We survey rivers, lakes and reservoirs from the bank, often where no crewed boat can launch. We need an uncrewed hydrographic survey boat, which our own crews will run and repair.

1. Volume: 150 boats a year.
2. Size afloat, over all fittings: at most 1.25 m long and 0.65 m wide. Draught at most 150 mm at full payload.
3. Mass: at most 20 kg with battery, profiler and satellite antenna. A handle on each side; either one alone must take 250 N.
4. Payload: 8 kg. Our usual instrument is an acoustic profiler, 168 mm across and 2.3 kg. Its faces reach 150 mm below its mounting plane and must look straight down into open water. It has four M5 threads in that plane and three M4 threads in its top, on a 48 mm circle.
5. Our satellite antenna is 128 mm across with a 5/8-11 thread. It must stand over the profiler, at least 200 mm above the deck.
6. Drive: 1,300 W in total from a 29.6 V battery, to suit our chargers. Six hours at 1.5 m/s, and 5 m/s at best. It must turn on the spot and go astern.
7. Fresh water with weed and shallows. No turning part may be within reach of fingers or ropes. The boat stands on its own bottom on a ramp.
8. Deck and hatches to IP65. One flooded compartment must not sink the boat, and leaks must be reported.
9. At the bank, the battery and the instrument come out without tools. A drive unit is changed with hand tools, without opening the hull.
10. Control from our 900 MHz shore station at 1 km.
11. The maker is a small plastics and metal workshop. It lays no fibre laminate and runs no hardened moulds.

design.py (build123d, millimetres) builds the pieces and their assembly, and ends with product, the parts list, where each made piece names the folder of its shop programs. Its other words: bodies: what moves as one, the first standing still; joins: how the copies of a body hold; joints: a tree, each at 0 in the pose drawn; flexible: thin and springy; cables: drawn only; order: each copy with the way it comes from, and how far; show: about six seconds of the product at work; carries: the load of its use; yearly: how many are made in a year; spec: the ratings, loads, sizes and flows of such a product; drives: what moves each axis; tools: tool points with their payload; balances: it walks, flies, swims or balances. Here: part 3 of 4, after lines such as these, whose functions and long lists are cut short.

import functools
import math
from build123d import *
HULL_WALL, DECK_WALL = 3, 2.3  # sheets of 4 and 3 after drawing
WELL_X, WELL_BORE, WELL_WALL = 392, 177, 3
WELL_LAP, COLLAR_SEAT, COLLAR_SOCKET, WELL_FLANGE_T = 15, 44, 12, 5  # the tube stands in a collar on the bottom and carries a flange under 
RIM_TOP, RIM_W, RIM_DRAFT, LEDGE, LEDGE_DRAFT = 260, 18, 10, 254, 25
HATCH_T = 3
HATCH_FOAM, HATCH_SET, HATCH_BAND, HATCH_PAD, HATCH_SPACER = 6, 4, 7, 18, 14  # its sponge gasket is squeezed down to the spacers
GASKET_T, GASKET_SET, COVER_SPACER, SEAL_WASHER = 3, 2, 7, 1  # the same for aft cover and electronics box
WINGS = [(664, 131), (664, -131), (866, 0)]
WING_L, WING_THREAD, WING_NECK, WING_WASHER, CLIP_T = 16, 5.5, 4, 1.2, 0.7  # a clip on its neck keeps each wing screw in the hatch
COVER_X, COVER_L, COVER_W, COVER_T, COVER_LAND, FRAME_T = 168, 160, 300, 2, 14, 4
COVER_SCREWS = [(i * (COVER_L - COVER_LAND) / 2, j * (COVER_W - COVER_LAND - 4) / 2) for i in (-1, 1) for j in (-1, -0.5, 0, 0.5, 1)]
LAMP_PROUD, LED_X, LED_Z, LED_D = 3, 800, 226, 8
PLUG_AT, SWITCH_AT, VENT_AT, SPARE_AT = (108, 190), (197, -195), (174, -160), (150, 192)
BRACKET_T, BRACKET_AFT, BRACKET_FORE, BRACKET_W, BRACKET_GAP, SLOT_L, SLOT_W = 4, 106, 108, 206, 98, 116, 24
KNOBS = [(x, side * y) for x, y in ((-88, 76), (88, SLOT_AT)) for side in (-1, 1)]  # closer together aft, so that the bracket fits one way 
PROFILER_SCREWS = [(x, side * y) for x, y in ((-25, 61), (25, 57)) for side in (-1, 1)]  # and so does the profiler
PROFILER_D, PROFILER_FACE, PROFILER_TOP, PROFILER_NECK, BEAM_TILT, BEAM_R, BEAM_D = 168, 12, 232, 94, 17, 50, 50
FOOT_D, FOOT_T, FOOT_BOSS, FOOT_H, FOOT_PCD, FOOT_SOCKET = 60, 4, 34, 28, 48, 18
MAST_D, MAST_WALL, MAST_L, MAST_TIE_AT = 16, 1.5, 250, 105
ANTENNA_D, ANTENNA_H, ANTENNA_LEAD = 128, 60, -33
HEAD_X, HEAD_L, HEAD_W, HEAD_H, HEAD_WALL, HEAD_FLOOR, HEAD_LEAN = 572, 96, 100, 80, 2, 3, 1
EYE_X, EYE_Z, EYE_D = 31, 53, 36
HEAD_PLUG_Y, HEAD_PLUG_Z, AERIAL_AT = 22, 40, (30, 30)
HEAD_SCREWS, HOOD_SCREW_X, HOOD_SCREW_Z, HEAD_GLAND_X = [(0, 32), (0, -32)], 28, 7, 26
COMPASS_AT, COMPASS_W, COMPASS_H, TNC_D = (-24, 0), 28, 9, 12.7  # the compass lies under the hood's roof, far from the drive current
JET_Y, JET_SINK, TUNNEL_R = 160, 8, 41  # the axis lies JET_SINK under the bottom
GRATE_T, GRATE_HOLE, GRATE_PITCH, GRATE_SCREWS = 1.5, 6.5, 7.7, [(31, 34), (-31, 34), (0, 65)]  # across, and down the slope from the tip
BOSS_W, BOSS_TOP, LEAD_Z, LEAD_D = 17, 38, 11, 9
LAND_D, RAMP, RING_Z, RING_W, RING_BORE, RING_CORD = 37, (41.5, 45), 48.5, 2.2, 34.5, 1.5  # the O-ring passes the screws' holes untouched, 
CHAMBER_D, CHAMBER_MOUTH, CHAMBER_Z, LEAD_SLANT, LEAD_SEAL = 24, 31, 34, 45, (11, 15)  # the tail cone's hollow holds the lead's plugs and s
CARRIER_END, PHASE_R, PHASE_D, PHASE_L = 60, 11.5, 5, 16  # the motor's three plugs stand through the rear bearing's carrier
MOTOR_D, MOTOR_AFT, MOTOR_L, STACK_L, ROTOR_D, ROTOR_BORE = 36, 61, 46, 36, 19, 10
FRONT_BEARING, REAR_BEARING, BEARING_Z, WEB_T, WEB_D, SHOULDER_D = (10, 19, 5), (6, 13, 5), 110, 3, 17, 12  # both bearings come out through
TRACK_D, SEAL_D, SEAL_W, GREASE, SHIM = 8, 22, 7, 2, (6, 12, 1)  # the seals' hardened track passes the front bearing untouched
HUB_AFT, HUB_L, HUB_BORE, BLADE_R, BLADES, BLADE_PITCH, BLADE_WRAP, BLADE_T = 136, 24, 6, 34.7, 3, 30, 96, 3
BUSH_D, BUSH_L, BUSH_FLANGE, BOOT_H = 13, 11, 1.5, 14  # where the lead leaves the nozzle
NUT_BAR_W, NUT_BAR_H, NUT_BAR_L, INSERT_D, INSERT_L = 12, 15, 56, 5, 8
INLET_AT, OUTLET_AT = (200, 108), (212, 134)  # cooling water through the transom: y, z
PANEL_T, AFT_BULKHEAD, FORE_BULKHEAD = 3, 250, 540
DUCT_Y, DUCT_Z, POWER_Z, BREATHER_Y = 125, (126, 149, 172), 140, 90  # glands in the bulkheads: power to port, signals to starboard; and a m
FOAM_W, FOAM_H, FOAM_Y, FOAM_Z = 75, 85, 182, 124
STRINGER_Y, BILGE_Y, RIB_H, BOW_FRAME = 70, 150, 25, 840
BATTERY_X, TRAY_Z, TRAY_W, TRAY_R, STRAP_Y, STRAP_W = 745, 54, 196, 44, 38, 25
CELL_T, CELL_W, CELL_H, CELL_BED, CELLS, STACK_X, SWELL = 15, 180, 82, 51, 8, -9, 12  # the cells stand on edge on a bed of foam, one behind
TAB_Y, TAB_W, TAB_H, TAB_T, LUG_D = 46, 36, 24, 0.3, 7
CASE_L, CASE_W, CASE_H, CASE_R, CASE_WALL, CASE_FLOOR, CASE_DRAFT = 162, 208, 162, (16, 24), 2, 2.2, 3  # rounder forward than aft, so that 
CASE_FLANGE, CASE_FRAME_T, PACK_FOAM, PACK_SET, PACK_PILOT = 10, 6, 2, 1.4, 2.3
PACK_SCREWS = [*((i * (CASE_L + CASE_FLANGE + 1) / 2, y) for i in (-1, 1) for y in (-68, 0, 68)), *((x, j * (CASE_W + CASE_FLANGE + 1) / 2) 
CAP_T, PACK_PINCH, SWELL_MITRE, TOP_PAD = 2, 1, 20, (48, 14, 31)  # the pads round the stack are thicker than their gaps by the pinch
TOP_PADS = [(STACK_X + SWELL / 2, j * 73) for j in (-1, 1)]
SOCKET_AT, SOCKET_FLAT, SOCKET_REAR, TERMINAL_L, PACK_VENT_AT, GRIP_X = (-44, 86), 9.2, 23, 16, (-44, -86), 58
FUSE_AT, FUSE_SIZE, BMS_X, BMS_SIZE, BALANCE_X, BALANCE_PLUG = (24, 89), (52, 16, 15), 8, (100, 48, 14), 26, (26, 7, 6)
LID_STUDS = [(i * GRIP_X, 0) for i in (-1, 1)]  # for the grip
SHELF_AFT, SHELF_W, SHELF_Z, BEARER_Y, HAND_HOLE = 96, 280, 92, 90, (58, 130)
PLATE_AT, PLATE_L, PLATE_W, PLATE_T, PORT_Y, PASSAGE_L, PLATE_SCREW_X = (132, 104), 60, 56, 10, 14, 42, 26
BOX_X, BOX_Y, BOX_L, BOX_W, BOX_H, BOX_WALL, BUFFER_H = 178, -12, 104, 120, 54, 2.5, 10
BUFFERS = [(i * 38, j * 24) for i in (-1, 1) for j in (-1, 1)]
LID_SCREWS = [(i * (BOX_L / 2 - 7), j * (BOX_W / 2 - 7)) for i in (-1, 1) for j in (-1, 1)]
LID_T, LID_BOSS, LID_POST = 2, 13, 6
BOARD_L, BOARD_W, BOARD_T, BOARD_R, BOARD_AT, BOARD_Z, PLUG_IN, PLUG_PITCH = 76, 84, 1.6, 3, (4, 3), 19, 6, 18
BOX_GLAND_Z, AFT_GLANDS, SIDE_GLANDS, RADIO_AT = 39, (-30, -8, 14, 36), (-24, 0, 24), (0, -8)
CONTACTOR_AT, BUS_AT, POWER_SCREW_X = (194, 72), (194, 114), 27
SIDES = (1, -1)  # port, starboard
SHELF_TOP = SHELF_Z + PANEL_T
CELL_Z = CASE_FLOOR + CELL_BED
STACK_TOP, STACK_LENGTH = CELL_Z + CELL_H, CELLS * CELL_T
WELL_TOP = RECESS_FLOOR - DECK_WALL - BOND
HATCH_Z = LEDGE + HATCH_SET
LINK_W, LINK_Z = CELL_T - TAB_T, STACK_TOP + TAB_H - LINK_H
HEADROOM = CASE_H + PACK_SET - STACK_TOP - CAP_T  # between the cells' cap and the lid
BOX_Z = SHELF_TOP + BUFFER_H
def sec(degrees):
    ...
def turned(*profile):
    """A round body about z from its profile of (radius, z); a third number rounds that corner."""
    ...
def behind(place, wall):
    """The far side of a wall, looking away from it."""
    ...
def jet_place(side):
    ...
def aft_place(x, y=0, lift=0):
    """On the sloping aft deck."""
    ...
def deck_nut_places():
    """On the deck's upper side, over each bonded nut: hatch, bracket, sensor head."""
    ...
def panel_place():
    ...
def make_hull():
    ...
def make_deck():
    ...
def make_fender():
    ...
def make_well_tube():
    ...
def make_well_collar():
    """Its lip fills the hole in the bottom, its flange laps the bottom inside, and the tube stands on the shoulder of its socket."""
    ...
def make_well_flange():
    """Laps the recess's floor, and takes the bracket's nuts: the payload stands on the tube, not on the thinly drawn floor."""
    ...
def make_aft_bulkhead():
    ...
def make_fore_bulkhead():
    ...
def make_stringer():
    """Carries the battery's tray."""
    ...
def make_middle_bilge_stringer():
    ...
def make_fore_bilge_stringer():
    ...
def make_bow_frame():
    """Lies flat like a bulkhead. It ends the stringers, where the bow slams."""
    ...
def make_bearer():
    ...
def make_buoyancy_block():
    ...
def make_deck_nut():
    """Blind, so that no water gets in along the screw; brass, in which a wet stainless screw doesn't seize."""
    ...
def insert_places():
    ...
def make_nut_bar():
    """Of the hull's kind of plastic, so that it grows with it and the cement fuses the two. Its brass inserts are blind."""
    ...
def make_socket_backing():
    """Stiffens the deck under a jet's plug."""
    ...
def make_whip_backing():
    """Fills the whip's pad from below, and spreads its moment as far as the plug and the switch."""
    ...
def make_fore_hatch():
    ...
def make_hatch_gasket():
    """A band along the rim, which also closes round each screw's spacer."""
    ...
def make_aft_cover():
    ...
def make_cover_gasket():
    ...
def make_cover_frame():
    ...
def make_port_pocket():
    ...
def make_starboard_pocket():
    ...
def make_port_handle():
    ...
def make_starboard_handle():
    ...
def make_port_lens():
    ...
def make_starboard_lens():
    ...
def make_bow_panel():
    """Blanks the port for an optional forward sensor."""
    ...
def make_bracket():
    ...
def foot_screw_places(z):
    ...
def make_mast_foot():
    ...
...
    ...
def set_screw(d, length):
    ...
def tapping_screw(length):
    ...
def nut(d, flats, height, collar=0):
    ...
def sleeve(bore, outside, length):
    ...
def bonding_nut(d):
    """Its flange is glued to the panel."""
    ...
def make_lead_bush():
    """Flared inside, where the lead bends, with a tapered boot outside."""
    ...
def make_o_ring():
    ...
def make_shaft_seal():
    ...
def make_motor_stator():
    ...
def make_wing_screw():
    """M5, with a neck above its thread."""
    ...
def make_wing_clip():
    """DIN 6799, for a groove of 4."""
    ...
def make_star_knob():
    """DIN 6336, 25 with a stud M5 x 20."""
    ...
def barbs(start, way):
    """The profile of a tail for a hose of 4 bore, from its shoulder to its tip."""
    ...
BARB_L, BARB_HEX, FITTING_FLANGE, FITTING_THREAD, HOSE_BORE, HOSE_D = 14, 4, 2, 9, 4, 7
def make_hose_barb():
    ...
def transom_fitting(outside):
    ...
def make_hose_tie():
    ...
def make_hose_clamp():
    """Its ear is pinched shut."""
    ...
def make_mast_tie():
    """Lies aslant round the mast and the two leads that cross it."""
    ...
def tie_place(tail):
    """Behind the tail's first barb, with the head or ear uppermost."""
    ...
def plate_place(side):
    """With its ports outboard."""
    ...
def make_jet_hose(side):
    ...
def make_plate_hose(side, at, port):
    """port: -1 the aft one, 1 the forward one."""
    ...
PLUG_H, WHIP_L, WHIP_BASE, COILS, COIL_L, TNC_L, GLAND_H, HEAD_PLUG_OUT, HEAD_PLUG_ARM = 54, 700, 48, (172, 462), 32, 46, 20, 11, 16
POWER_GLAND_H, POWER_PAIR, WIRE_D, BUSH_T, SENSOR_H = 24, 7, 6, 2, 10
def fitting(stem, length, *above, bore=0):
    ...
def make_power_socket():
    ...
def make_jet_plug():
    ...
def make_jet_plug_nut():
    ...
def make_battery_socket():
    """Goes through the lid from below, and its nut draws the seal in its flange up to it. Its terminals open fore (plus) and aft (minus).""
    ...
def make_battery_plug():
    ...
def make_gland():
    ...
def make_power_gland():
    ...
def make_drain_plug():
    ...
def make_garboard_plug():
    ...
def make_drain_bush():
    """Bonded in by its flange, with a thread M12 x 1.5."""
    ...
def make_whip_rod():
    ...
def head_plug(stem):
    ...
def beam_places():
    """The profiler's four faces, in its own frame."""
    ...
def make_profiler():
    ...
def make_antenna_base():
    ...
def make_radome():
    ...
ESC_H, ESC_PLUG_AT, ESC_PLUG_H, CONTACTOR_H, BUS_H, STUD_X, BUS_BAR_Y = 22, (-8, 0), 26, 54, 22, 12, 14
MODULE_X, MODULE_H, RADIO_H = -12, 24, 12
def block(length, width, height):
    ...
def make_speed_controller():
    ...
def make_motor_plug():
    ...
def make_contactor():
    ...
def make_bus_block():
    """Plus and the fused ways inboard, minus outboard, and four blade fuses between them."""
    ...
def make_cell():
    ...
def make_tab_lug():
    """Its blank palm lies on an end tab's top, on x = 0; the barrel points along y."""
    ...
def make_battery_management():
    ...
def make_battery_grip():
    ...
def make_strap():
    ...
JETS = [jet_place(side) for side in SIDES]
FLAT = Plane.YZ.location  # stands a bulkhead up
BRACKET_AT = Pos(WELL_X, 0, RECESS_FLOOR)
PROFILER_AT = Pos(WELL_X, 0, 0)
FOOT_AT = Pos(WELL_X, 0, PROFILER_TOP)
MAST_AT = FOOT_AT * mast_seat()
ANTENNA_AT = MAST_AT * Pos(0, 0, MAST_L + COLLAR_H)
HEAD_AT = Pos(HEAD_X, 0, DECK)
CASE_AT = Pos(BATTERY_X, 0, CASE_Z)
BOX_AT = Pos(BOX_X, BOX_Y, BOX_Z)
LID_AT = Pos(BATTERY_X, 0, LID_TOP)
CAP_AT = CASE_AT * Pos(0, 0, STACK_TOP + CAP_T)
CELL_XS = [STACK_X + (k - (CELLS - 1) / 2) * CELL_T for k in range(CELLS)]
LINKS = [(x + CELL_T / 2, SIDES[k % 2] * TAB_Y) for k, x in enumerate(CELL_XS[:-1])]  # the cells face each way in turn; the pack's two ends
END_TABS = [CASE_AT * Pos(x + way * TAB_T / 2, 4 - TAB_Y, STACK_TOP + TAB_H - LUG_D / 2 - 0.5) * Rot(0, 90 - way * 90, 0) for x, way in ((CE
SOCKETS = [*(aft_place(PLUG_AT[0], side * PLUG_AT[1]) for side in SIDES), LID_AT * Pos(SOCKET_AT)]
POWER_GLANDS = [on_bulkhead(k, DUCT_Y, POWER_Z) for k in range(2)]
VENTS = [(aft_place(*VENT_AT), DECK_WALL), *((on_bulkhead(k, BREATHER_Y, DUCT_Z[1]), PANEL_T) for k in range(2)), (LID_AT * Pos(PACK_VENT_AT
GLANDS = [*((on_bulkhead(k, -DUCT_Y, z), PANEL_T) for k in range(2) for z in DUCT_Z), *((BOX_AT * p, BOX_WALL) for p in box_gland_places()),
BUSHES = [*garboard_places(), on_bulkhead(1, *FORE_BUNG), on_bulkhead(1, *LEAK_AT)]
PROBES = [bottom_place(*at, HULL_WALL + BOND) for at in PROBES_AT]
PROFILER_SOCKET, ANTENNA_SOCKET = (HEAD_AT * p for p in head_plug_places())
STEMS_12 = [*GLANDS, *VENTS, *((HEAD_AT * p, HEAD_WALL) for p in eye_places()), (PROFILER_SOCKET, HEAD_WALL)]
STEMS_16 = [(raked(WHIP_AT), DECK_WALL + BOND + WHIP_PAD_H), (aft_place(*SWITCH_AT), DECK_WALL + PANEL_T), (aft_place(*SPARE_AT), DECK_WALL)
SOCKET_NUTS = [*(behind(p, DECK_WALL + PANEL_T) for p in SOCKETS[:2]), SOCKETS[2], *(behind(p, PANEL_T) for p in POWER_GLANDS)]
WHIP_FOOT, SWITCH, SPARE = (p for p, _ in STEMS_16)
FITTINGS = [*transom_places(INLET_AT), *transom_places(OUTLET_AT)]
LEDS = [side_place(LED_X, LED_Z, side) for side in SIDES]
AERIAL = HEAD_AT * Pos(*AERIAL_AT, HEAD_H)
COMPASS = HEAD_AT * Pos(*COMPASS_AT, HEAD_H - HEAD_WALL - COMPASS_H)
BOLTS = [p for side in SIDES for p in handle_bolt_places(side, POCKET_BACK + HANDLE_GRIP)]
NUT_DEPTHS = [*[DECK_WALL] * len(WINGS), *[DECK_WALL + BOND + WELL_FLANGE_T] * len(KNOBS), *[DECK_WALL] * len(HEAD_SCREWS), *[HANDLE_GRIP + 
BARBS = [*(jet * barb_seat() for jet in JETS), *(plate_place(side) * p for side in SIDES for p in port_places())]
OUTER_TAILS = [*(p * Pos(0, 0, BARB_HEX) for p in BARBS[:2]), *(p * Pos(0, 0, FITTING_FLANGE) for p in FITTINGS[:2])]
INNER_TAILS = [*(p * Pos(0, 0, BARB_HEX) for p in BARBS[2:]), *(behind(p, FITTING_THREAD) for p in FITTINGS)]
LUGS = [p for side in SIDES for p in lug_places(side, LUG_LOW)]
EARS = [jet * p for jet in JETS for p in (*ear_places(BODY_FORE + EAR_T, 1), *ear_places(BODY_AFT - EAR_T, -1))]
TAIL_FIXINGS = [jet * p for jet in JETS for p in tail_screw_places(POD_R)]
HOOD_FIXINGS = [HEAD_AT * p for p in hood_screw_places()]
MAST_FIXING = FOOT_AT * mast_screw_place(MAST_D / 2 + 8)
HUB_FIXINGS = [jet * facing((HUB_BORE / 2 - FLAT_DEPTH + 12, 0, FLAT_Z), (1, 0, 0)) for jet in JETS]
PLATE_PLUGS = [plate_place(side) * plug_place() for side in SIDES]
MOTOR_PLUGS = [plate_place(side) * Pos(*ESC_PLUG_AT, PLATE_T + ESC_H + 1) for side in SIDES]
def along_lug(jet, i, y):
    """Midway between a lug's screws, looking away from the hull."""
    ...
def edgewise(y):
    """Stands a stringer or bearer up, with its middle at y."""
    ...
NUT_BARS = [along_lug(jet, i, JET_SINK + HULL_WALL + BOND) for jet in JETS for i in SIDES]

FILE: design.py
if __name__ == "__main__":
    jet_body, nozzle, intake, grate, tail_cone, shaft, lug_pad, nut_bar = make_jet_body(), make_nozzle(), make_intake(), make_grate(), make_tail_cone(), make_shaft(), make_lug_pad(), make_nut_bar()
    deck_nut, long_stringer, bearer, foam, cold_plate, gland, barb = make_deck_nut(), make_stringer(), make_bearer(), make_buoyancy_block(), make_cold_plate(), make_gland(), make_hose_barb()
    locknut, nut_12, cell, cell_link, knob, wing = nut(4, 7, 3.2, 1.8), nut(12, 15, 2.8), make_cell(), make_cell_link(), make_star_knob(), make_wing_screw()
    hose_tie, hose_clamp, bonding_stud = make_hose_tie(), make_hose_clamp(), turned((0, -1), (7.5, -1), (7.5, 0), (2, 0), (2, 12), (0, 12))
    coil = turned((1.5, 0), (3.5, 0), (4.5, 2), (4.5, COIL_L - 2), (3.5, COIL_L), (1.5, COIL_L))
    buffer_plate = turned((0, 0), (5, 0), (5, -1.5), (2, -1.5), (2, -11.5), (0, -11.5))
    assembly = Compound(children=[
        Location() * make_hull(),  # Hull-1
        Location() * make_deck(),  # Deck-1
        Location() * make_fender(),  # Fender-1
        Pos(WELL_X, 0, 0) * make_well_tube(),  # Well tube-1
        Pos(WELL_X, 0, 0) * make_well_collar(),  # Well collar-1
        Pos(WELL_X, 0, WELL_TOP - WELL_FLANGE_T) * make_well_flange(),  # Well flange-1
        Pos(AFT_BULKHEAD, 0, 0) * FLAT * make_aft_bulkhead(),  # Aft bulkhead-1
        Pos(FORE_BULKHEAD, 0, 0) * FLAT * make_fore_bulkhead(),  # Fore bulkhead-1
        *[edgewise(side * STRINGER_Y) * long_stringer for side in SIDES],  # Stringer
        *[edgewise(side * BILGE_Y) * make_middle_bilge_stringer() for side in SIDES],  # Middle bilge stringer
        *[edgewise(side * BILGE_Y) * make_fore_bilge_stringer() for side in SIDES],  # Fore bilge stringer
        Pos(BOW_FRAME, 0, 0) * FLAT * make_bow_frame(),  # Bow frame-1
        *[edgewise(side * BEARER_Y) * bearer for side in SIDES],  # Bearer
        *[Pos((AFT_BULKHEAD + PANEL_T + FORE_BULKHEAD) / 2, side * FOAM_Y, FOAM_Z) * foam for side in SIDES],  # Buoyancy block
        *[p * Pos(0, 0, -depth) * deck_nut for p, depth in zip((*deck_nut_places(), *BOLTS), NUT_DEPTHS)],  # Deck nut
        *[p * nut_bar for p in NUT_BARS],  # Nut bar
        *[bar * p * sleeve(4, INSERT_D, -INSERT_L) for bar in NUT_BARS for p in insert_places()],  # Lug insert
        *[p * make_drain_bush() for p in BUSHES],  # Drain bush
        *[p * Pos(0, 0, BUSH_T) * make_garboard_plug() for p in BUSHES[:2]],  # Garboard plug
        BUSHES[2] * Pos(0, 0, BUSH_T) * make_drain_plug(),  # Drain plug-1
        BUSHES[3] * Pos(0, 0, BUSH_T) * fitting(12, 14, (8, 0), (8, SENSOR_H)),  # Leak sensor-1
        *[p * turned((0, 0), (7, 0), (7, SENSOR_H), (0, SENSOR_H)) for p in PROBES],  # Bilge probe
        Pos(0, 0, LEDGE) * make_hatch_gasket(),  # Hatch gasket-1
        *[Pos(x, y, LEDGE) * sleeve(9.6, HATCH_SPACER, HATCH_SET) for x, y in WINGS],  # Hatch spacer
        Pos(0, 0, HATCH_Z) * make_fore_hatch(),  # Fore hatch-1
        *[Pos(x, y, HATCH_Z + HATCH_T) * sleeve(5.3, 20, WING_WASHER) for x, y in WINGS],  # Hatch washer
        *[Pos(x, y, HATCH_Z + HATCH_T + WING_WASHER) * wing for x, y in WINGS],  # Wing screw
        *[Pos(x, y, HATCH_Z - CLIP_T) * make_wing_clip() for x, y in WINGS],  # Wing clip
        aft_place(COVER_X, 0, -DECK_WALL - FRAME_T) * make_cover_frame(),  # Cover frame-1
        aft_place(COVER_X) * make_cover_gasket(),  # Cover gasket-1
        *[aft_place(COVER_X) * Pos(at) * sleeve(4.3, COVER_SPACER, GASKET_SET) for at in COVER_SCREWS],  # Cover spacer
        aft_place(COVER_X, 0, GASKET_SET) * make_aft_cover(),  # Aft cover-1
        *[p * sleeve(4.1, 9, SEAL_WASHER) for p in (*(aft_place(COVER_X, 0, GASKET_SET + COVER_T) * Pos(at) for at in COVER_SCREWS), *LUGS)],  # Cover washer
        *[aft_place(COVER_X, 0, GASKET_SET + COVER_T + SEAL_WASHER) * Pos(at) * button_screw(4, 12) for at in COVER_SCREWS],  # Cover screw
        Location() * make_port_pocket(),  # Port pocket-1
        Location() * make_starboard_pocket(),  # Starboard pocket-1
        Location() * make_port_handle(),  # Port handle-1
        Location() * make_starboard_handle(),  # Starboard handle-1
        *[p * cap_screw(5, 35) for p in BOLTS],  # Handle bolt
        Location() * make_port_lens(),  # Port lens-1
        Location() * make_starboard_lens(),  # Starboard lens-1
        *[behind(p, 0) * turned((0, 0), (LED_D / 2, 0), (LED_D / 2, 16), (0, 16)) for p in LEDS],  # Side lamp
        Location() * make_bow_panel(),  # Bow panel-1
        behind(SOCKETS[0], DECK_WALL) * make_socket_backing(),  # Socket backing-1
        Location() * make_whip_backing(),  # Whip backing-1
        *[p * make_power_socket() for p in SOCKETS[:2]],  # Power socket
        SOCKETS[2] * make_battery_socket(),  # Battery socket-1
        *[p * make_power_gland() for p in POWER_GLANDS],  # Power gland
        *[p * nut(20, 24, 3) for p in SOCKET_NUTS],  # Socket nut
        *[p * make_jet_plug() for p in SOCKETS[:2]],  # Jet plug

        *[p * make_jet_plug_nut() for p in SOCKETS[:2]],  # Jet plug cap
        WHIP_FOOT * fitting(16, 21, (11, 0), (11, 4), (9.5, 4), (9.5, 14), (10.5, 14), (10.5, 32), (8.5, 34), (8.5, WHIP_BASE)),  # Whip base-1
        WHIP_FOOT * make_whip_rod(),  # Whip rod-1
        WHIP_FOOT * Pos(0, 0, COILS[0]) * coil,  # Whip base coil-1
        WHIP_FOOT * Pos(0, 0, COILS[1]) * coil,  # Whip centre coil-1
        SWITCH * fitting(16, 24, (10, 0), (10, 3), (7, 4), (6.5, 7), (4, 8)),  # Main switch-1
        SPARE * fitting(16, 10, (11, 0), (11, 3), (9, 3), (9, 16), (7.5, 18)),  # Blanking plug-1
        *[behind(p, wall) * nut(16, 19, 2.5) for p, wall in STEMS_16],  # Fitting nut
        *[p * fitting(12, 8, (8, 0), (8, 20), (6.5, 23)) for p, _ in VENTS],  # Vent
        *[p * gland for p, _ in GLANDS],  # Gland
        *[behind(p, wall) * nut_12 for p, wall in STEMS_12],  # Gland nut
        PROFILER_AT * make_profiler(),  # Profiler-1
        *[PROFILER_AT * p * turned((0, -3), (BEAM_D / 2, -3), (BEAM_D / 2, -1), (0, -0.5)) for p in beam_places()],  # Profiler face
        BRACKET_AT * make_bracket(),  # Bracket-1
        *[BRACKET_AT * Pos(x, y, BRACKET_T) * knob for x, y in KNOBS],  # Star knob
        *[p * button_screw(5, 12) for p in (*(BRACKET_AT * Pos(x, y, BRACKET_T) for x, y in PROFILER_SCREWS), *(HEAD_AT * Pos(x, y, HEAD_FLOOR) for x, y in HEAD_SCREWS))],  # Button screw
        FOOT_AT * make_mast_foot(),  # Mast foot-1
        MAST_AT * make_mast(),  # Mast-1
        MAST_FIXING * set_screw(5, 8),  # Mast screw-1
        MAST_AT * Pos(0, 0, MAST_L) * make_mast_stud(),  # Mast stud-1
        MAST_AT * Pos(0, 0, MAST_TIE_AT) * make_mast_tie(),  # Mast tie-1
        ANTENNA_AT * make_antenna_base(),  # Antenna base-1
        ANTENNA_AT * make_radome(),  # Radome-1
        HEAD_AT * make_head_base(),  # Head base-1
        HEAD_AT * make_head_hood(),  # Head hood-1
        HEAD_AT * Pos(MODULE_X, 0, HEAD_FLOOR) * block(46, 44, MODULE_H),  # Telemetry module-1
        COMPASS * block(COMPASS_W, COMPASS_W, COMPASS_H),  # Compass-1
        *[HEAD_AT * p * fitting(12, 9, (EYE_D / 2 - 2, 0), (EYE_D / 2, 2), (EYE_D / 2, 14), (EYE_D / 2 - 2, 16), (EYE_D / 2 - 4, 16), (EYE_D / 2 - 4, 14)) for p in eye_places()],  # Range finder
        PROFILER_SOCKET * head_plug(12),  # Head plug-1
        ANTENNA_SOCKET * head_plug(TNC_D),  # Antenna plug-1
        behind(ANTENNA_SOCKET, HEAD_WALL) * nut(TNC_D, 16, 2.5),  # Antenna nut-1
        AERIAL * fitting(6.35, 8, (4.5, 0), (4.5, 9), (6, 10), (5.5, 45), (3.5, 138), (2, 141)),  # Short aerial-1
        behind(AERIAL, HEAD_WALL) * nut(6.35, 7.9, 1.8),  # Aerial nut-1
        *[p * tapping_screw(9.5) for p in (*HOOD_FIXINGS, *(BOX_AT * Pos(x, y, BOX_H + GASKET_SET + LID_T) for x, y in LID_SCREWS), *(BOX_AT * Pos(x, y, BOARD_Z + BOARD_T) for x, y in board_spots()))],  # Tapping screw
        *[jet * jet_body for jet in JETS],  # Jet body
        *[jet * intake for jet in JETS],  # Intake
        *[jet * grate_plane().location * grate for jet in JETS],  # Grate
        *[jet * grate_plane().location * Pos(x, y, GRATE_T) * button_screw(3, 6) for jet in JETS for x, y in GRATE_SCREWS],  # Grate screw
        *[jet * nozzle for jet in JETS],  # Nozzle
        *[jet * lead_exit() * make_lead_bush() for jet in JETS],  # Lead bush
        *[jet * tail_cone for jet in JETS],  # Tail cone
        *[jet * Pos(0, 0, RING_Z) * make_o_ring() for jet in JETS],  # O-ring
        *[jet * lead_entry() * Pos(0, 0, -LEAD_SEAL[1]) * sleeve(LEAD_D, *LEAD_SEAL) for jet in JETS],  # Lead seal
        *[p * countersunk_screw(3, 6) for p in TAIL_FIXINGS],  # Tail screw
        *[jet * make_bearing_carrier() for jet in JETS],  # Bearing carrier
        *[jet * Pos(0, 0, MOTOR_AFT) * make_motor_stator() for jet in JETS],  # Motor stator
        *[jet * Pos(0, 0, MOTOR_AFT + (MOTOR_L - STACK_L) / 2) * sleeve(ROTOR_BORE, ROTOR_D, STACK_L) for jet in JETS],  # Motor rotor
        *[jet * shaft for jet in JETS],  # Shaft
        *[jet * Pos(0, 0, BEARING_Z) * sleeve(13.3, *FRONT_BEARING[1:]) for jet in JETS],  # Front outer ring
        *[jet * Pos(0, 0, BEARING_Z) * sleeve(FRONT_BEARING[0], 12.9, FRONT_BEARING[2]) for jet in JETS],  # Front inner ring
        *[jet * Pos(0, 0, CARRIER_END - REAR_BEARING[2]) * sleeve(8.6, *REAR_BEARING[1:]) for jet in JETS],  # Rear outer ring
        *[jet * Pos(0, 0, CARRIER_END - REAR_BEARING[2]) * sleeve(REAR_BEARING[0], 8.2, REAR_BEARING[2]) for jet in JETS],  # Rear inner ring
        *[jet * Pos(0, 0, BEARING_Z + FRONT_BEARING[2] + WEB_T + k * (SEAL_W + GREASE)) * make_shaft_seal() for jet in JETS for k in range(2)],  # Shaft seal
        *[jet * Pos(0, 0, HUB_AFT - SHIM[2]) * sleeve(*SHIM) for jet in JETS],  # Hub washer
        JETS[0] * make_left_impeller(),  # Left impeller-1
        JETS[1] * make_right_impeller(),  # Right impeller-1
        *[p * set_screw(4, 12) for p in HUB_FIXINGS],  # Hub screw
        *[jet * Pos(0, 0, HUB_AFT + HUB_L) * nut(6, 10, 5.2, 1.8) for jet in JETS],  # Impeller nut
        *[along_lug(jet, i, JET_SINK) * lug_pad for jet in JETS for i in SIDES],  # Lug pad
        *[p * Pos(0, 0, SEAL_WASHER) * cap_screw(4, 25) for p in LUGS],  # Lug screw
        *[p * cap_screw(4, 12) for p in (*EARS, *(FOOT_AT * p for p in foot_screw_places(FOOT_T)), *(Pos(x, y, SHELF_TOP + 3) for x, y in power_screw_spots()))],  # Cap screw
        *[p * barb for p in BARBS],  # Hose barb
        *[p * transom_fitting(barbs(FITTING_FLANGE, 1)) for p in FITTINGS[:2]],  # Water inlet
        *[p * transom_fitting([(3, FITTING_FLANGE + 1), (1.25, FITTING_FLANGE + 1)]) for p in FITTINGS[2:]],  # Water outlet
        *[behind(p, HULL_WALL) * nut(8, 13, 4) for p in FITTINGS],  # Transom nut
        Location() * make_jet_hose(1),  # Port jet hose-1
        Location() * make_jet_hose(-1),  # Starboard jet hose-1
        Location() * make_plate_hose(1, INLET_AT, -1),  # Port feed hose-1
        Location() * make_plate_hose(-1, INLET_AT, -1),  # Starboard feed hose-1
        Location() * make_plate_hose(1, OUTLET_AT, 1),  # Port drain hose-1
        Location() * make_plate_hose(-1, OUTLET_AT, 1),  # Starboard drain hose-1
        *[tie_place(p) * hose_tie for p in OUTER_TAILS],  # Hose tie
        *[tie_place(p) * hose_clamp for p in INNER_TAILS],  # Hose clamp
        Pos((SHELF_AFT + AFT_BULKHEAD) / 2, 0, SHELF_Z) * make_shelf(),  # Shelf-1
        *[plate_place(side) * cold_plate for side in SIDES],  # Cold plate
        *[p * set_screw(5, 5) for p in PLATE_PLUGS],  # Passage plug
        *[plate_place(side) * Pos(0, 0, PLATE_T) * make_speed_controller() for side in SIDES],  # Speed controller
        *[p * make_motor_plug() for p in MOTOR_PLUGS],  # Motor plug
        *[Pos(x, y, SHELF_TOP + PLATE_T + 3) * cap_screw(3, 20) for x, y in plate_screw_spots()],  # Plate screw
        *[behind(Pos(x, y, SHELF_Z), 0) * bonding_nut(3) for x, y in plate_screw_spots()],  # Plate nut
        Pos(*CONTACTOR_AT, SHELF_TOP) * make_contactor(),  # Contactor-1
        Pos(*BUS_AT, SHELF_TOP) * make_bus_block(),  # Bus block-1
        *[behind(Pos(x, y, SHELF_Z), 0) * bonding_nut(4) for x, y in (*power_screw_spots(), *buffer_spots())],  # Shelf nut
        *[p * locknut for p in (*(BOX_AT * Pos(x, y, BOX_WALL) for x, y in BUFFERS), *(LID_AT * Pos(x, y, 3) for x, y in LID_STUDS))],  # Locknut
        *[Pos(x, y, SHELF_TOP + 1.5) * turned((0, 0), (5, 0), (5, BUFFER_H - 3), (0, BUFFER_H - 3)) for x, y in buffer_spots()],  # Buffer rubber
        *[p * buffer_plate for x, y in buffer_spots() for p in (Pos(x, y, SHELF_TOP + 1.5), behind(Pos(x, y, BOX_Z), 1.5))],  # Buffer plate
        BOX_AT * make_electronics_box(),  # Electronics box-1
        BOX_AT * Pos(*BOARD_AT, BOARD_Z) * make_main_board(),  # Main board-1
        BOX_AT * Pos(*RADIO_AT, BOX_WALL) * block(56, 34, RADIO_H),  # Radio-1
        BOX_AT * Pos(0, 0, BOX_H) * make_box_gasket(),  # Box gasket-1
        BOX_AT * Pos(0, 0, BOX_H + GASKET_SET) * make_box_lid(),  # Box lid-1
        Pos(BATTERY_X, 0, TRAY_Z) * make_battery_tray(),  # Battery tray-1
        CASE_AT * make_battery_cradle(),  # Battery cradle-1
        CASE_AT * make_battery_case(),  # Battery case-1
        CASE_AT * Pos(0, 0, CASE_H - CASE_WALL - CASE_FRAME_T) * make_battery_frame(),  # Battery frame-1
        CASE_AT * Pos(STACK_X + SWELL / 2, 0, CASE_FLOOR) * make_cell_pad(),  # Cell pad-1
        *[CASE_AT * Pos(x, 0, CELL_Z) * Rot(0, 0, 180 * k) * cell for k, x in enumerate(CELL_XS)],  # Cell
        *[CASE_AT * Pos(x, y, LINK_Z) * cell_link for x, y in LINKS],  # Cell link
        *[p * make_tab_lug() for p in END_TABS],  # Tab lug
        *[CASE_AT * Pos(0, side * CELL_W / 2) * Rot(0, 0, 90 - side * 90) * make_side_pad() for side in SIDES],  # Side pad
        CASE_AT * Pos(STACK_X - STACK_LENGTH / 2, 0) * Rot(0, 0, 90) * make_end_pad(),  # End pad-1
        CASE_AT * Pos(STACK_X + STACK_LENGTH / 2, 0) * Rot(0, 0, -90) * make_swell_pad(),  # Swell pad-1
        CASE_AT * Pos(0, 0, STACK_TOP) * make_cell_cap(),  # Cell cap-1
        CAP_AT * Pos(BMS_X, 0) * make_battery_management(),  # Battery management-1
        CAP_AT * Pos(FUSE_AT) * block(*FUSE_SIZE),  # Fuse holder-1
        *[CAP_AT * Pos(x, y, (HEADROOM - TOP_PAD[2]) / 2) * make_top_pad() for x, y in TOP_PADS],  # Top pad
        CASE_AT * Pos(0, 0, CASE_H) * make_battery_gasket(),  # Battery gasket-1
        LID_AT * Pos(0, 0, -PANEL_T) * make_battery_lid(),  # Battery lid-1
        *[LID_AT * Pos(at) * tapping_screw(13) for at in PACK_SCREWS],  # Pack screw
        *[LID_AT * Pos(x, y, -PANEL_T) * bonding_stud for x, y in LID_STUDS],  # Lid stud
        LID_AT * make_battery_grip(),  # Battery grip-1
        SOCKETS[2] * make_battery_plug(),  # Battery plug-1
        *[Pos(BATTERY_X, side * STRAP_Y, TRAY_Z) * make_strap() for side in SIDES],  # Strap
    ])


# ---- Wiring
X, Y, Z = Vector(1, 0, 0), Vector(0, 1, 0), Vector(0, 0, 1)


def spot(place, at=(0, 0, 0), way=Z):
    """A point and a direction, given in a copy's own frame."""
    return Plane(place).from_local_coords(at), Plane(place).from_local_coords(way) - place.position


def lead(d, colour, *points):
    return {"d": d, "finish": f"{colour} rubber", "through": [["hull", list(Vector(at)), list(Vector(way).normalized())] for at, way in points]}


def ducted(side, z):
    """Forward through both bulkheads, past the well. The run is straight, so that an old cable draws a new one in."""
    return [((x, side * DUCT_Y, z), X) for x in (AFT_BULKHEAD - GLAND_H - 1, AFT_BULKHEAD + 11, FORE_BULKHEAD - 8, FORE_BULKHEAD + 26)]


def stud(unit, height, x, y=0):
    return Vector(unit[0] + x, unit[1] + y, SHELF_TOP + height)


def link(d, colour, a, b, rise):
    """From one upright terminal over to another."""
    return lead(d, colour, (a, Z), (Vector((a.X + b.X) / 2, (a.Y + b.Y) / 2, max(a.Z, b.Z) + rise), Vector(b.X - a.X, b.Y - a.Y, 0)), (b, -Z))


def esc(side, x, y, z=ESC_H):
    return Vector(PLATE_AT[0] + x, side * (PLATE_AT[1] + y), SHELF_TOP + PLATE_T + z)


def on_board(k):
    return Vector(*BOARD_AT, BOARD_Z + BOARD_T) + Vector(board_plugs()[k])


def through_gland(k):
    return [spot(BOX_AT * box_gland_places()[k], (0, 0, z)) for z in (-8, GLAND_H)]


def from_board(k):
    """Up from a connector on the main board, and out through gland k of the box."""
    return [spot(BOX_AT, on_board(k)), *through_gland(k)]


def jet_lead(side):
    jet, plug, entry = jet_place(side), SOCKETS[SIDES.index(side)], lead_entry()
    return lead(LEAD_D, "black", spot(jet * entry, (0, 0, -entry.position.Y * sec(90 - LEAD_SLANT))), spot(jet * entry), spot(jet * lead_exit(), (0, 0, -3.8)), spot(jet * lead_exit(), (0, 0, BOOT_H)),
                ((-13, side * (JET_Y - 3), 132), (-0.85, side * 0.15, 1)), ((-44, side * 174, 196), (0, side * 0.15, 1)), ((-4, side * 184, 268), (1, side * 0.1, 0.9)),
                ((66, side * PLUG_AT[1], 304), X), spot(plug, (0, 0, PLUG_H), -Z))


def jet_core(jet, plug, colour):
    """Winds round the tail cone's chamber, so that it is long enough to be plugged with the cone drawn out."""
    turn = lambda angle: jet * Location((0, 0, 0), plug.orientation) * Rot(0, 0, angle)
    return lead(2.6, colour, spot(turn(-260), (2, -4, CHAMBER_Z), (1, 0, 0.4)), spot(turn(-220), (9.5, 0, CHAMBER_Z + 2), (0, 1, 0.1)), spot(turn(-135), (9.5, 0, CHAMBER_Z + 4), (0, 1, 0.15)),
                spot(turn(-55), (9.5, 0, CHAMBER_Z + 6), (0, 1, 0.2)), spot(jet * plug, (0, 0, 0), (0, 1, 1)))


def motor_tail(k, side):
    """Soldered to the deck's socket on the bench, and long enough to be plugged in the opening."""
    flip = lambda x, y, z: (x, side * y, z)
    return lead(LEAD_D, "black", spot(MOTOR_PLUGS[k], (0, 0, ESC_PLUG_H)), (flip(164, 120, 192), flip(1, 0.4, 0)), (flip(196, 156, 172), flip(0, 1, -0.8)), (flip(160, 196, 146), flip(-1, 0.2, -0.1)),
                (flip(114, 192, 176), flip(-0.3, -0.1, 1)), spot(SOCKETS[k], (0, 0, -12)))


def over_head(side):
    """Over the sensor head's top and down into a plug on its front."""
    y, top = side * HEAD_PLUG_Y, HEAD_H + 4
    return [spot(HEAD_AT, (-HEAD_L / 2 + 4, y, top), X), spot(HEAD_AT, (HEAD_L / 2 - 12, y, top), X), spot(HEAD_AT, (HEAD_L / 2 + HEAD_PLUG_OUT, y, HEAD_PLUG_Z + HEAD_PLUG_ARM), -Z)]


def in_head(x, y, place, depth):
    return lead(2, "grey", spot(HEAD_AT, (MODULE_X + x, y, HEAD_FLOOR + MODULE_H)), spot(place, (0, 0, -depth)))


def battery_wire(colour, side, *aft):
    """The two lie side by side, so that their fields cancel."""
    y = side * POWER_PAIR / 2
    through_bulkheads = [((x, DUCT_Y + y, POWER_Z), -X) for x in (FORE_BULKHEAD + PANEL_T + POWER_GLAND_H + 2, AFT_BULKHEAD - POWER_GLAND_H)]
    return lead(WIRE_D, colour, spot(SOCKETS[2], (-24, y, 18), -X), ((646, 93 + y, 232), (-1, 0.35, -0.6)), ((616, 114 + y, 185), (-0.5, 0.35, -1)), *through_bulkheads, *aft)


def starboard_feed(colour, y, z):
    """Along the aft bulkhead, past the electronics box."""
    lane = AFT_BULKHEAD - 8
    return lead(4.5, colour, (stud(BUS_AT, BUS_H - 3, STUD_X + 3, y), X), ((lane, BUS_AT[1] + y - 34, z), -Y), ((lane, -72, z), -Y), (esc(-1, 80, -6, z - SHELF_TOP - PLATE_T), -X), (esc(-1, 26, -6, z - SHELF_TOP - PLATE_T), -X))


def in_pack(d, colour, *points):
    """Heights are from the cells' cap."""
    return lead(d, colour, *(spot(CAP_AT, at, way) for at, way in points))


def from_lug(k):
    """Out of an end tab's lug, across the stack."""
    return Plane(CAP_AT).to_local_coords(spot(END_TABS[k], (LUG_D / 2, 14, 0))[0]), Y


def terminal(at, length, way):
    """Of the fuse holder or the socket: fore (1) or aft (-1)."""
    return Vector(at[0] + way * length / 2, FUSE_AT[1], 9)


def balance_lead(k, x, y, z):
    """From node k of the stack to its way in the management unit's plug. Its arch is the slack for the swelling."""
    side, pin = math.copysign(1, y), BALANCE_X + 2.5 * (k - CELLS / 2)
    return in_pack(1, "white", ((x, y, z), (0, -side, 0.3)), ((x, side * (BMS_SIZE[1] / 2 + 3), 19), (0, -side, 0.7)), (((x + pin) / 2 - 3, side * (12 + k), 23.5), (pin - x, -side * 14, 0)),
                   ((pin, side * BALANCE_PLUG[1] / 2, BMS_SIZE[2] + 3), (0, -side, -0.3)))


# Rails. Pack, 8 cells, 29.6 V (33.6 full), 25 Ah: 80 A fuse in plus and management unit in minus, both inside; 80 A plug, contactor, bus block; 8 mm2 from the end tabs on.
#   The management unit senses all nine nodes of the stack, and lives on the last.
#   Bus, 29.6 V, up to 45 A: each speed controller by a 30 A fuse and 4 mm2.
#   Control, 29.6 V: from the contactor's live stud by a 3 A fuse and the main switch to the main board, which feeds the contactor's coil.
#   Main board: 12 V for the sensor head with the profiler and for the lamps, each with its own fuse; 5 V 1 A for the radio, from a converter of its own; 3.3 V.
# Motors: each by its speed controller, through motor plug, deck socket and jet lead (3 x 2.5 mm2, 20 A, 29 A peak); sensorless, no brake.
# Speed controllers: throttle and telemetry from the main board; they stop when it falls silent.
# Start: the main board switches its pre-charge on (second 3 A fuse, resettable fuse, transistor, 47 ohms 7 W), and closes the coil's return once the bus is up.
# Stop: the main switch lies in the feed of board and coil, and cuts both drives. The main board can drop coil and pre-charge too, by radio or at a leak; both are off while it is in reset.
# Water: the probes of the aft and the fore bay and the middle bay's sensor lie in parallel on one input of the main board.
# Radio: from the main board, with a coaxial lead to the whip. Lamps: one switched 12 V line from the main board.
# Sensor head: 12 V and serial data from the main board; it serves compass, range finders, profiler, satellite antenna and short aerial.
#   Its hood drains at the foot: all that lies under it is sealed by itself.
CABLES = [
    battery_wire("red", -1, ((CONTACTOR_AT[0] + STUD_X, 101, 145), -Y), (stud(CONTACTOR_AT, CONTACTOR_H - 3, STUD_X, 3), -Y)),
    battery_wire("black", 1, ((217, 128, POWER_Z), -X), (stud(BUS_AT, BUS_H, 0, BUS_BAR_Y), -Z)),
    lead(WIRE_D, "red", (stud(CONTACTOR_AT, CONTACTOR_H - 2, -STUD_X, 3), Y), (stud(CONTACTOR_AT, CONTACTOR_H - 3, -9, 13), (0.4, 1, -0.1)), (stud(BUS_AT, BUS_H, 0, -BUS_BAR_Y), -Z)),
    *(link(4.5, colour, stud(BUS_AT, BUS_H, -STUD_X, j * BUS_BAR_Y), esc(1, 19, y), 13) for colour, j, y in (("red", -1, -6), ("black", 1, 16))),
    starboard_feed("red", -BUS_BAR_Y, 115), starboard_feed("black", BUS_BAR_Y, 109),
    *(motor_tail(k, side) for k, side in enumerate(SIDES)),
    *(jet_lead(side) for side in SIDES),
    *(jet_core(jet, plug, colour) for jet in JETS for plug, colour in zip(phase_places(MOTOR_AFT - PHASE_L), ("red", "yellow", "black"))),
    lead(5, "grey", *from_board(2), ((84, 12, 164), (0, 0.6, 1)), ((110, 54, 180), (1, 0.7, 0)), ((160, 102, 164), (1, 0.7, -0.7)), (stud(BUS_AT, BUS_H - 6, -18.5), -Z)),
    lead(4, "grey", *from_board(3), ((88, 48, 146), Y), ((100, 84, 146), (1, 0.8, -0.2)), (esc(1, -18, -14), -Z)),
    lead(4, "grey", *from_board(0), ((89, -62, 146), -Y), ((100, -85, 146), (1, -0.6, -0.2)), (esc(-1, -18, -14), -Z)),
    lead(3, "grey", *from_board(1), ((78, -20, 112), -Z), spot(PROBES[0], (0, 2, SENSOR_H), -Z)),
    lead(3, "grey", spot(PROBES[0], (0, -2, SENSOR_H)), ((70, -58, 130), (0.1, -0.4, 1)), ((116, -80, 174), X), ((180, -84, 174), (1, -0.3, 0)), *ducted(-1, DUCT_Z[2]),
         ((616, -100, 140), (0, 0.5, -1)), ((596, -42, 56), (-0.7, 0.5, -0.8)), spot(BUSHES[3], (-2, 0, BUSH_T + SENSOR_H), -Z)),
    lead(3, "grey", spot(BUSHES[3], (2, 0, BUSH_T + SENSOR_H)), ((606, -20, 46), X), spot(PROBES[1], (0, 0, SENSOR_H), -Z)),
    lead(2.5, "red", (stud(CONTACTOR_AT, CONTACTOR_H - 3, STUD_X + 3), X), ((222, 88, 136), (0, 1, -0.8)), (stud(BUS_AT, BUS_H - 6, 19, -7), -Z)),
    *(lead(2.5, colour, (stud(BUS_AT, BUS_H - 6, 19, 4 * k), Z), ((219 + 3 * k, 104 + 2 * k, 134), (0.1, -0.5, 1)), ((222 + 4 * k, 50, 190), (0.2, -1, 0.1)), ((234 + 4 * k, -140, 198), -Y), ((218 + 4 * k, -186, 184), (-0.8, -1, -0.2)),
           spot(SWITCH, (4 * k - 2, 0, -24))) for k, colour in enumerate(("red", "yellow"))),
    *(lead(2.5, colour, (stud(BUS_AT, z, -21, -14), -X), (stud(CONTACTOR_AT, z + 4, -30, 15), -Y), (stud(CONTACTOR_AT, z + 8, -20, 2), X)) for z, colour in ((8, "yellow"), (13, "black"))),
    lead(3, "grey", spot(BOX_AT, on_board(4)), spot(BOX_AT, (-12, -43, 31), -Y), spot(BOX_AT, (-12, -53, 19), -Z), spot(BOX_AT, (-12, -42, 8), Y), spot(BOX_AT, (-12, RADIO_AT[1] - 17, 8), Y)),
    lead(3, "black", spot(BOX_AT, (RADIO_AT[0] - 28, -19, 8), -X), spot(BOX_AT, (-40, -19, 20)), spot(BOX_AT, (-40, -19, 38)), spot(BOX_AT, (-31, -24, 49), (1, -0.9, 0)), *through_gland(4),
         ((152, -150, 154), (0, -1, 0.5)), ((151, -186, 184), (0, -0.5, 1)), spot(WHIP_FOOT, (0, 0, -21))),
    lead(5, "grey", *from_board(5), ((202, -DUCT_Y, 149), X), *ducted(-1, DUCT_Z[1]), ((596, -70, 170), (0.1, 1, 0.4)), spot(HEAD_AT, (HEAD_GLAND_X, 0, -12)), spot(HEAD_AT, (HEAD_GLAND_X, 0, GLAND_H + 4)),
         spot(HEAD_AT, (HEAD_GLAND_X - 17, 0, GLAND_H + 23), -X), spot(HEAD_AT, (HEAD_GLAND_X - 34, 0, HEAD_FLOOR + MODULE_H), -Z)),
    lead(4, "grey", *from_board(6), *ducted(-1, DUCT_Z[0]), ((700, -138, 150), (1, 0, 0.3)), ((775, -130, 196), (1, -0.2, 0.3)), spot(LEDS[1], (0, 0, -16))),
    lead(3, "grey", spot(LEDS[1], (0, 0, -16), -Z), ((850, -116, 206), (1, 0.7, 0)), ((885, 0, 208), Y), ((850, 116, 206), (-1, 0.7, 0)), spot(LEDS[0], (0, 0, -16))),
    in_head(18, -8, HEAD_AT * eye_places()[0], 9), in_head(-16, -8, HEAD_AT * eye_places()[1], 9), in_head(10, 17, PROFILER_SOCKET, 8),
    in_head(10, -17, ANTENNA_SOCKET, 8), in_head(18, 10, AERIAL, 8), in_head(-12, 8, COMPASS, 0),
    # The pack is wired in the open, on its cap; the fuse goes in last, and then the lid goes on.
    # Its leads are of fine strands in silicone. The first runs 130 across the stack, so that the swelling only straightens its sweep.
    # The second is arched, and lets the stack move on its pads under the socket.
    in_pack(WIRE_D, "red", from_lug(1), ((64, 26, 18), (0.3, 1, 0)), ((69, 68, 12), (0, 1, -0.2)), (terminal(FUSE_AT, FUSE_SIZE[0], 1), -X)),
    in_pack(WIRE_D, "red", (terminal(FUSE_AT, FUSE_SIZE[0], -1), -X), ((-19, FUSE_AT[1], 12), -X), (terminal(SOCKET_AT, TERMINAL_L, 1), -X)),
    in_pack(WIRE_D, "black", from_lug(0), ((BMS_X - BMS_SIZE[0] / 2, -5, 10), (1, 0, -0.2))),
    in_pack(WIRE_D, "black", ((BMS_X - BMS_SIZE[0] / 2, 8, 8), -X), ((-72, 34, 8), Y), ((-72, 69, 8), Y), (terminal(SOCKET_AT, TERMINAL_L, -1), X)),
    *(balance_lead(k, *node) for k, node in enumerate([(CELL_XS[0] + 1, 8 - TAB_Y, 17), *((x, y, LINK_Z + 1 - STACK_TOP - CAP_T) for x, y in LINKS), (CELL_XS[-1] - 1, 8 - TAB_Y, 17)])),
    lead(5, "black", spot(ANTENNA_AT, (ANTENNA_LEAD, 0, -TNC_L), -Z), ((366, -6, 388), -Z), ((398, -14, 346), (1, 0, -0.3)), ((462, -20, 343), (1, 0, -0.1)), *over_head(-1)),
    lead(6, "black", spot(PROFILER_AT, (FOOT_D / 2 + 7, 0, PROFILER_TOP + 12)), ((460, 6, 296), Z), ((392, 14, 348), (-1, 0, 0.15)), ((320, 14, 350), (-1, 0, -0.2)), ((244, 14, 288), -Z), ((284, 20, 232), (1, 0.1, -0.9)),
         ((312, 24, 218), X), ((336, 26, 246), (0.1, 0, 1)), ((385, 24, 304), (1, 0, 0.7)), ((455, 22, 334), X), *over_head(1)),
]


# ---- Order of assembly
# Stainless screws in the jets' aluminium, and the impellers' bores, get an insulating paste; the impeller nuts take 3 N m.
# The lug screws get polyurethane sealant and no threadlocker, which would crack the hull. Hose barbs, passage plugs and the buffers' upper studs get thread sealant.
# Wing screws, star knobs, the drain plug and the antenna are done up by hand, the garboard plugs with a coin.
# With the bow raised by 10 to 15 degrees, the aft and the middle bay drain by their garboard plugs, and the fore bay through the middle one.
# The electrics go in through the aft opening once the deck is on, and come out the same way.
def copies(name, first=1, last=None):
    return [f"{name}-{k}" for k in range(first, (last or first) + 1)]


def put(names, way=Z, travel=60):
    """way: a direction."""
    return {"put": [names] if isinstance(names, str) else names, "from": list(Plane(way).z_dir if isinstance(way, Location) else way), "travel": travel}

def each(name, places, first=1, travel=30, sign=1):
    return [put(f"{name}-{k}", Plane(p).z_dir * sign, travel) for k, p in enumerate(places, first)]


def group(name, first, *steps):
    return {"group": name, "steps": [{"put": [first]}, *steps]}


def glanded(first, last):
    places = [p for p, _ in GLANDS[first - 1:last]]
    return [*each("Gland", places, first, 12), *each("Gland nut", places, first, 8, -1)]


def vented(n):
    place, _ = VENTS[n - 1]
    return [put(f"Vent-{n}", place, 12), put(f"Gland nut-{len(GLANDS) + n}", -Plane(place).z_dir, 12)]


def hosed(names):
    return [*({"put": [f"{name}-1"], "in_place": "threaded"} for name in names), {"put": [HOSE_GRIPS[k - 1] for name in names for k in HOSE_ENDS[name]], "in_place": "tied"}]


def bushed(n, plug):
    return [put(f"Drain bush-{n}", BUSHES[n - 1], 12), put(plug, BUSHES[n - 1], 20)]


def bulkhead_steps(k):
    way = Plane(POWER_GLANDS[k]).z_dir
    return [*glanded(k * len(DUCT_Z) + 1, (k + 1) * len(DUCT_Z)), *vented(k + 2), put(f"Power gland-{k + 1}", way, 12), put(f"Socket nut-{k + 4}", -way, 12)]


def jet_steps(n):
    jet, impeller_name = JETS[n - 1], ("Left impeller-1", "Right impeller-1")[n - 1]
    mouth = jet * grate_plane().location
    return [group(f"rotor {n}", f"Shaft-{n}", put(f"Motor rotor-{n}", -X), put([f"Rear outer ring-{n}", f"Rear inner ring-{n}"], -X, 10)),
            group(f"tail {n}", f"Tail cone-{n}", put(f"O-ring-{n}", X, 10), put(f"Lead seal-{n}", jet * lead_entry(), 25)),
            group(f"intake {n}", f"Intake-{n}", put(f"Grate-{n}", mouth), put(copies("Grate screw", 3 * n - 2, 3 * n), mouth)),
            group(f"jet {n}", f"Jet body-{n}", put([f"Front outer ring-{n}", f"Front inner ring-{n}"], -X, 80), put(f"Motor stator-{n}", -X, 90), put(f"@rotor {n}", -X, 140),
                  put(f"Bearing carrier-{n}", -X), put(f"Shaft seal-{2 * n - 1}", X), put(f"Shaft seal-{2 * n}", X), put(f"@tail {n}", -X), *each("Tail screw", TAIL_FIXINGS[3 * n - 3:3 * n], 3 * n - 2),
                  put(f"Hub washer-{n}", X), put(impeller_name, X), put(f"Impeller nut-{n}", X), put(f"Hub screw-{n}", HUB_FIXINGS[n - 1], 40),
                  put(f"@intake {n}", X), put(copies("Cap screw", 4 * n - 3, 4 * n - 2), X), put(f"Nozzle-{n}", -X), put(copies("Cap screw", 4 * n - 1, 4 * n), -X), put(f"Hose barb-{n}", BARBS[n - 1]),
                  put(f"Lead bush-{n}", jet * lead_exit(), 20), put(copies("Lug pad", 2 * n - 1, 2 * n), -Plane(LUGS[4 * n - 1]).z_dir))]


HOSES = [f"{side} {kind} hose" for kind in ("feed", "drain", "jet") for side in ("Port", "Starboard")]
TAIL_OWNERS = [*copies("Hose barb", 1, 2), *copies("Water inlet", 1, 2), *copies("Hose barb", 3, 6), *copies("Water inlet", 1, 2), *copies("Water outlet", 1, 2)]
HOSE_GRIPS = [*copies("Hose tie", 1, len(OUTER_TAILS)), *copies("Hose clamp", 1, len(INNER_TAILS))]
HOSE_ENDS = dict(zip(HOSES, ((9, 6), (10, 7), (11, 5), (12, 8), (3, 1), (4, 2))))  # the numbers of their tails
AFT = aft_place(COVER_X)
COVER_COUNT = len(COVER_SCREWS)
ORDER = [
    group("aft bulkhead", "Aft bulkhead-1", *bulkhead_steps(0)),
    group("fore bulkhead", "Fore bulkhead-1", *bulkhead_steps(1), *bushed(3, "Drain plug-1"), *bushed(4, "Leak sensor-1")),
    group("well", "Well tube-1", put("Well flange-1", Z, 20), put(copies("Deck nut", 4, 7), -Z, 20)),
    *(group(f"nut bar {n}", f"Nut bar-{n}", put(copies("Lug insert", 2 * n - 1, 2 * n), p, 12)) for n, p in enumerate(NUT_BARS, 1)),
    *(group(f"cold plate {n}", f"Cold plate-{n}", put(f"Passage plug-{n}", PLATE_PLUGS[n - 1]), put(copies("Hose barb", 2 * n + 1, 2 * n + 2), BARBS[2 * n])) for n in (1, 2)),
    group("shelf", "Shelf-1", put(copies("Plate nut", 1, 4), -Z), put(copies("Shelf nut", 1, 8), -Z)),
    group("box", "Electronics box-1", *glanded(2 * len(DUCT_Z) + 1, len(GLANDS) - 1)),
    group("deck", "Deck-1", put([*copies("Deck nut", 1, 3), *copies("Deck nut", 8, 9)], -Z, 120), put("Cover frame-1", -Plane(AFT).z_dir, 90), put("Port pocket-1", Z, 90), put("Starboard pocket-1", Z, 90), *each("Deck nut", BOLTS, 10, 20, -1),
          put("Port handle-1", Y, 110), put("Starboard handle-1", -Y, 110), *each("Handle bolt", BOLTS, 1, 90), *each("Side lamp", LEDS), put("Port lens-1", LEDS[0]), put("Starboard lens-1", LEDS[1]), put("Bow panel-1", panel_place()),
          put(["Socket backing-1", "Whip backing-1"], -Plane(AFT).z_dir, 20), put(copies("Power socket", 1, 2), AFT), *each("Socket nut", SOCKETS[:2], 1, 14, -1),
          put(["Whip base-1", "Whip rod-1", "Whip base coil-1", "Whip centre coil-1"], WHIP_FOOT), put(["Main switch-1", "Blanking plug-1"], AFT),
          *each("Fitting nut", (WHIP_FOOT, SWITCH, SPARE), 1, 26, -1), *vented(1), *glanded(len(GLANDS), len(GLANDS))),
    *jet_steps(1), *jet_steps(2),
    group("battery lid", "Battery lid-1", put(copies("Lid stud", 1, 2), -Z), *vented(4), put("Battery grip-1"), put(copies("Locknut", 5, 6))),
    group("last cell", f"Cell-{CELLS}", put("Tab lug-2", X)),
    group("stack", "Cell-1", put("Tab lug-1", -X), *(put(name, X) for name in (*copies("Cell", 2, CELLS - 1), "@last cell")), put(copies("Cell link", 1, CELLS - 1)), put("Cell cap-1"),
          put(["Battery management-1", "Fuse holder-1"]), put("Side pad-1", Y), put("Side pad-2", -Y), put("End pad-1", -X), put("Swell pad-1", X)),
    group("battery", "Battery case-1", put("Battery frame-1", -Z, 170), put("Cell pad-1", Z, 170), put("@stack", Z, 170), put("Battery socket-1"), put(copies("Top pad", 1, len(TOP_PADS))), put("Battery gasket-1"), put("@battery lid"),
          put(copies("Pack screw", 1, len(PACK_SCREWS))), put("Socket nut-3")),
    group("hood", "Head hood-1", put("Compass-1", -Z, 90), put(copies("Range finder", 1, 2), -Y), put(["Head plug-1", "Antenna plug-1"], PROFILER_SOCKET), *each("Gland nut", [p for p, _ in STEMS_12[-3:]], len(STEMS_12) - 2, 10, -1),
          put("Antenna nut-1", -Plane(ANTENNA_SOCKET).z_dir, 10), put("Short aerial-1"), put("Aerial nut-1", -Z, 10)),
    {"group": "instrument", "steps": [{"put": ["Profiler-1", *copies("Profiler face", 1, 4)]}, put("Bracket-1", Z, 100), put(copies("Button screw", 1, 4), Z, 100), put("Mast foot-1"), put(copies("Cap screw", 9, 11)),
                                      put("Mast-1", MAST_AT), put("Mast screw-1", MAST_FIXING), put("Mast stud-1", MAST_AT), put(["Antenna base-1", "Radome-1"], MAST_AT), {"put": ["Mast tie-1"], "in_place": "tied"}]},
    group("fore hatch", "Fore hatch-1", put(copies("Hatch washer", 1, 3)), put(copies("Wing screw", 1, 3)), put(copies("Wing clip", 1, 3), -X, 12), put(copies("Hatch spacer", 1, 3), -Z, 20)),
    group("aft cover", "Aft cover-1", put(copies("Cover spacer", 1, COVER_COUNT), -Plane(AFT).z_dir, 10)),
    {"put": ["Hull-1"]}, *bushed(1, "Garboard plug-1"), *bushed(2, "Garboard plug-2"),
    *(put(f"@nut bar {n}", Z, 130) for n in range(1, 5)), put("Well collar-1", Z, 160), put("@well", Z, 160), put(copies("Bearer", 1, 2), Z, 200), put(copies("Bilge probe", 1, 2), Z, 160),
    *each("Water inlet", FITTINGS[:2]), *each("Water outlet", FITTINGS[2:]), *each("Transom nut", FITTINGS, 1, 24, -1),
    put([*copies("Middle bilge stringer", 1, 2), *copies("Fore bilge stringer", 1, 2), *copies("Stringer", 1, 2)], Z, 220), put("Bow frame-1", Z, 180),
    put("@aft bulkhead", Z, 160), put("@fore bulkhead", Z, 160), put(copies("Buoyancy block", 1, 2), Z, 170), put("Battery tray-1", Z, 180), put("Battery cradle-1", Z, 180),
    {"put": ["@shelf"], "path": [[-30, 0, 0], [0, 0, 160]]}, put("@cold plate 1", Z, 120), put("@cold plate 2", Z, 120),
    *hosed(HOSES[:4]),
    put("@deck", Z, 120), {"put": ["Fender-1"], "in_place": "wound"},  # laid round the flanges from the roll, and spliced
    put(copies("Speed controller", 1, 2), Z, 160), put(copies("Plate screw", 1, 4), Z, 160), put(["Contactor-1", "Bus block-1"], Z, 160), put(copies("Cap screw", 12, 15), Z, 160),
    *(put([f"Buffer rubber-{n}", *copies("Buffer plate", 2 * n - 1, 2 * n)], Z, 160) for n in range(1, 5)), put("@box", Z, 160), put(copies("Locknut", 1, 4), Z, 160), put("Radio-1", Z, 160),
    put("Main board-1", Z, 160), put(copies("Tapping screw", 9, 12), Z, 160), put("Box gasket-1", Z, 100), put("Box lid-1", Z, 100), put(copies("Tapping screw", 5, 8), Z, 100), put(copies("Motor plug", 1, 2), Z, 120),
    *(step for n in (1, 2) for step in (put(f"@jet {n}", LUGS[4 * n - 1], 70), put(copies("Cover washer", COVER_COUNT + 4 * n - 3, COVER_COUNT + 4 * n), LUGS[4 * n - 1]),
                                        put(copies("Lug screw", 4 * n - 3, 4 * n), LUGS[4 * n - 1]), put([f"Jet plug-{n}", f"Jet plug cap-{n}"], AFT))),
    *hosed(HOSES[4:]),
    put("Cover gasket-1", AFT), put("@aft cover", AFT), put(copies("Cover washer", 1, COVER_COUNT), AFT), put(copies("Cover screw", 1, COVER_COUNT), AFT),
    put("@battery", Z, 220), {"put": copies("Strap", 1, 2), "in_place": "tied"}, put("Battery plug-1"),  # the straps are buckled
    put("Head base-1"), put(copies("Button screw", 5, 6)), put("Telemetry module-1"), put("@hood"), *each("Tapping screw", HOOD_FIXINGS),
    put("Hatch gasket-1", Z, 8), put("@fore hatch", Z, 20),
    put("@instrument", Z, 240), put(copies("Star knob", 1, 4), Z, 100),
]


def joined(how, one, *others):
    return [[one, other, how] for other in others]


RIBS = [*copies("Stringer", 1, 2), *copies("Fore bilge stringer", 1, 2)]
JOINS = [
    *joined("glue", "Hull-1", "Deck-1", "Fender-1", "Well collar-1", "Aft bulkhead-1", "Fore bulkhead-1", "Bow frame-1", *RIBS, *copies("Middle bilge stringer", 1, 2), *copies("Bearer", 1, 2),
            *copies("Nut bar", 1, 4), *copies("Bilge probe", 1, 2), *copies("Drain bush", 1, 2)),
    *joined("glue", "Deck-1", "Fender-1", "Well tube-1", "Well flange-1", "Aft bulkhead-1", "Fore bulkhead-1", "Cover frame-1", "Hatch gasket-1", "Port pocket-1", "Starboard pocket-1", "Port lens-1", "Starboard lens-1",
            "Bow panel-1", *copies("Side lamp", 1, 2), *copies("Deck nut", 1, 3), *copies("Deck nut", 8, 9), "Socket backing-1", "Whip backing-1"),
    *joined("glue", "Well tube-1", "Well collar-1", "Well flange-1"), *joined("glue", "Well flange-1", *copies("Deck nut", 4, 7)),
    *joined("glue", "Port pocket-1", *copies("Deck nut", 10, 13)), *joined("glue", "Starboard pocket-1", *copies("Deck nut", 14, 17)),
    *joined("glue", "Aft bulkhead-1", "Shelf-1", *copies("Bearer", 1, 2), *copies("Buoyancy block", 1, 2), *copies("Middle bilge stringer", 1, 2)),
    *joined("glue", "Fore bulkhead-1", "Port pocket-1", "Starboard pocket-1", *RIBS, *copies("Middle bilge stringer", 1, 2), *copies("Buoyancy block", 1, 2), *copies("Drain bush", 3, 4)),
    *joined("glue", "Bow frame-1", *RIBS),
    *([f"Nut bar-{(k + 1) // 2}", f"Lug insert-{k}", "press"] for k in range(1, len(LUGS) + 1)),  # set with heat
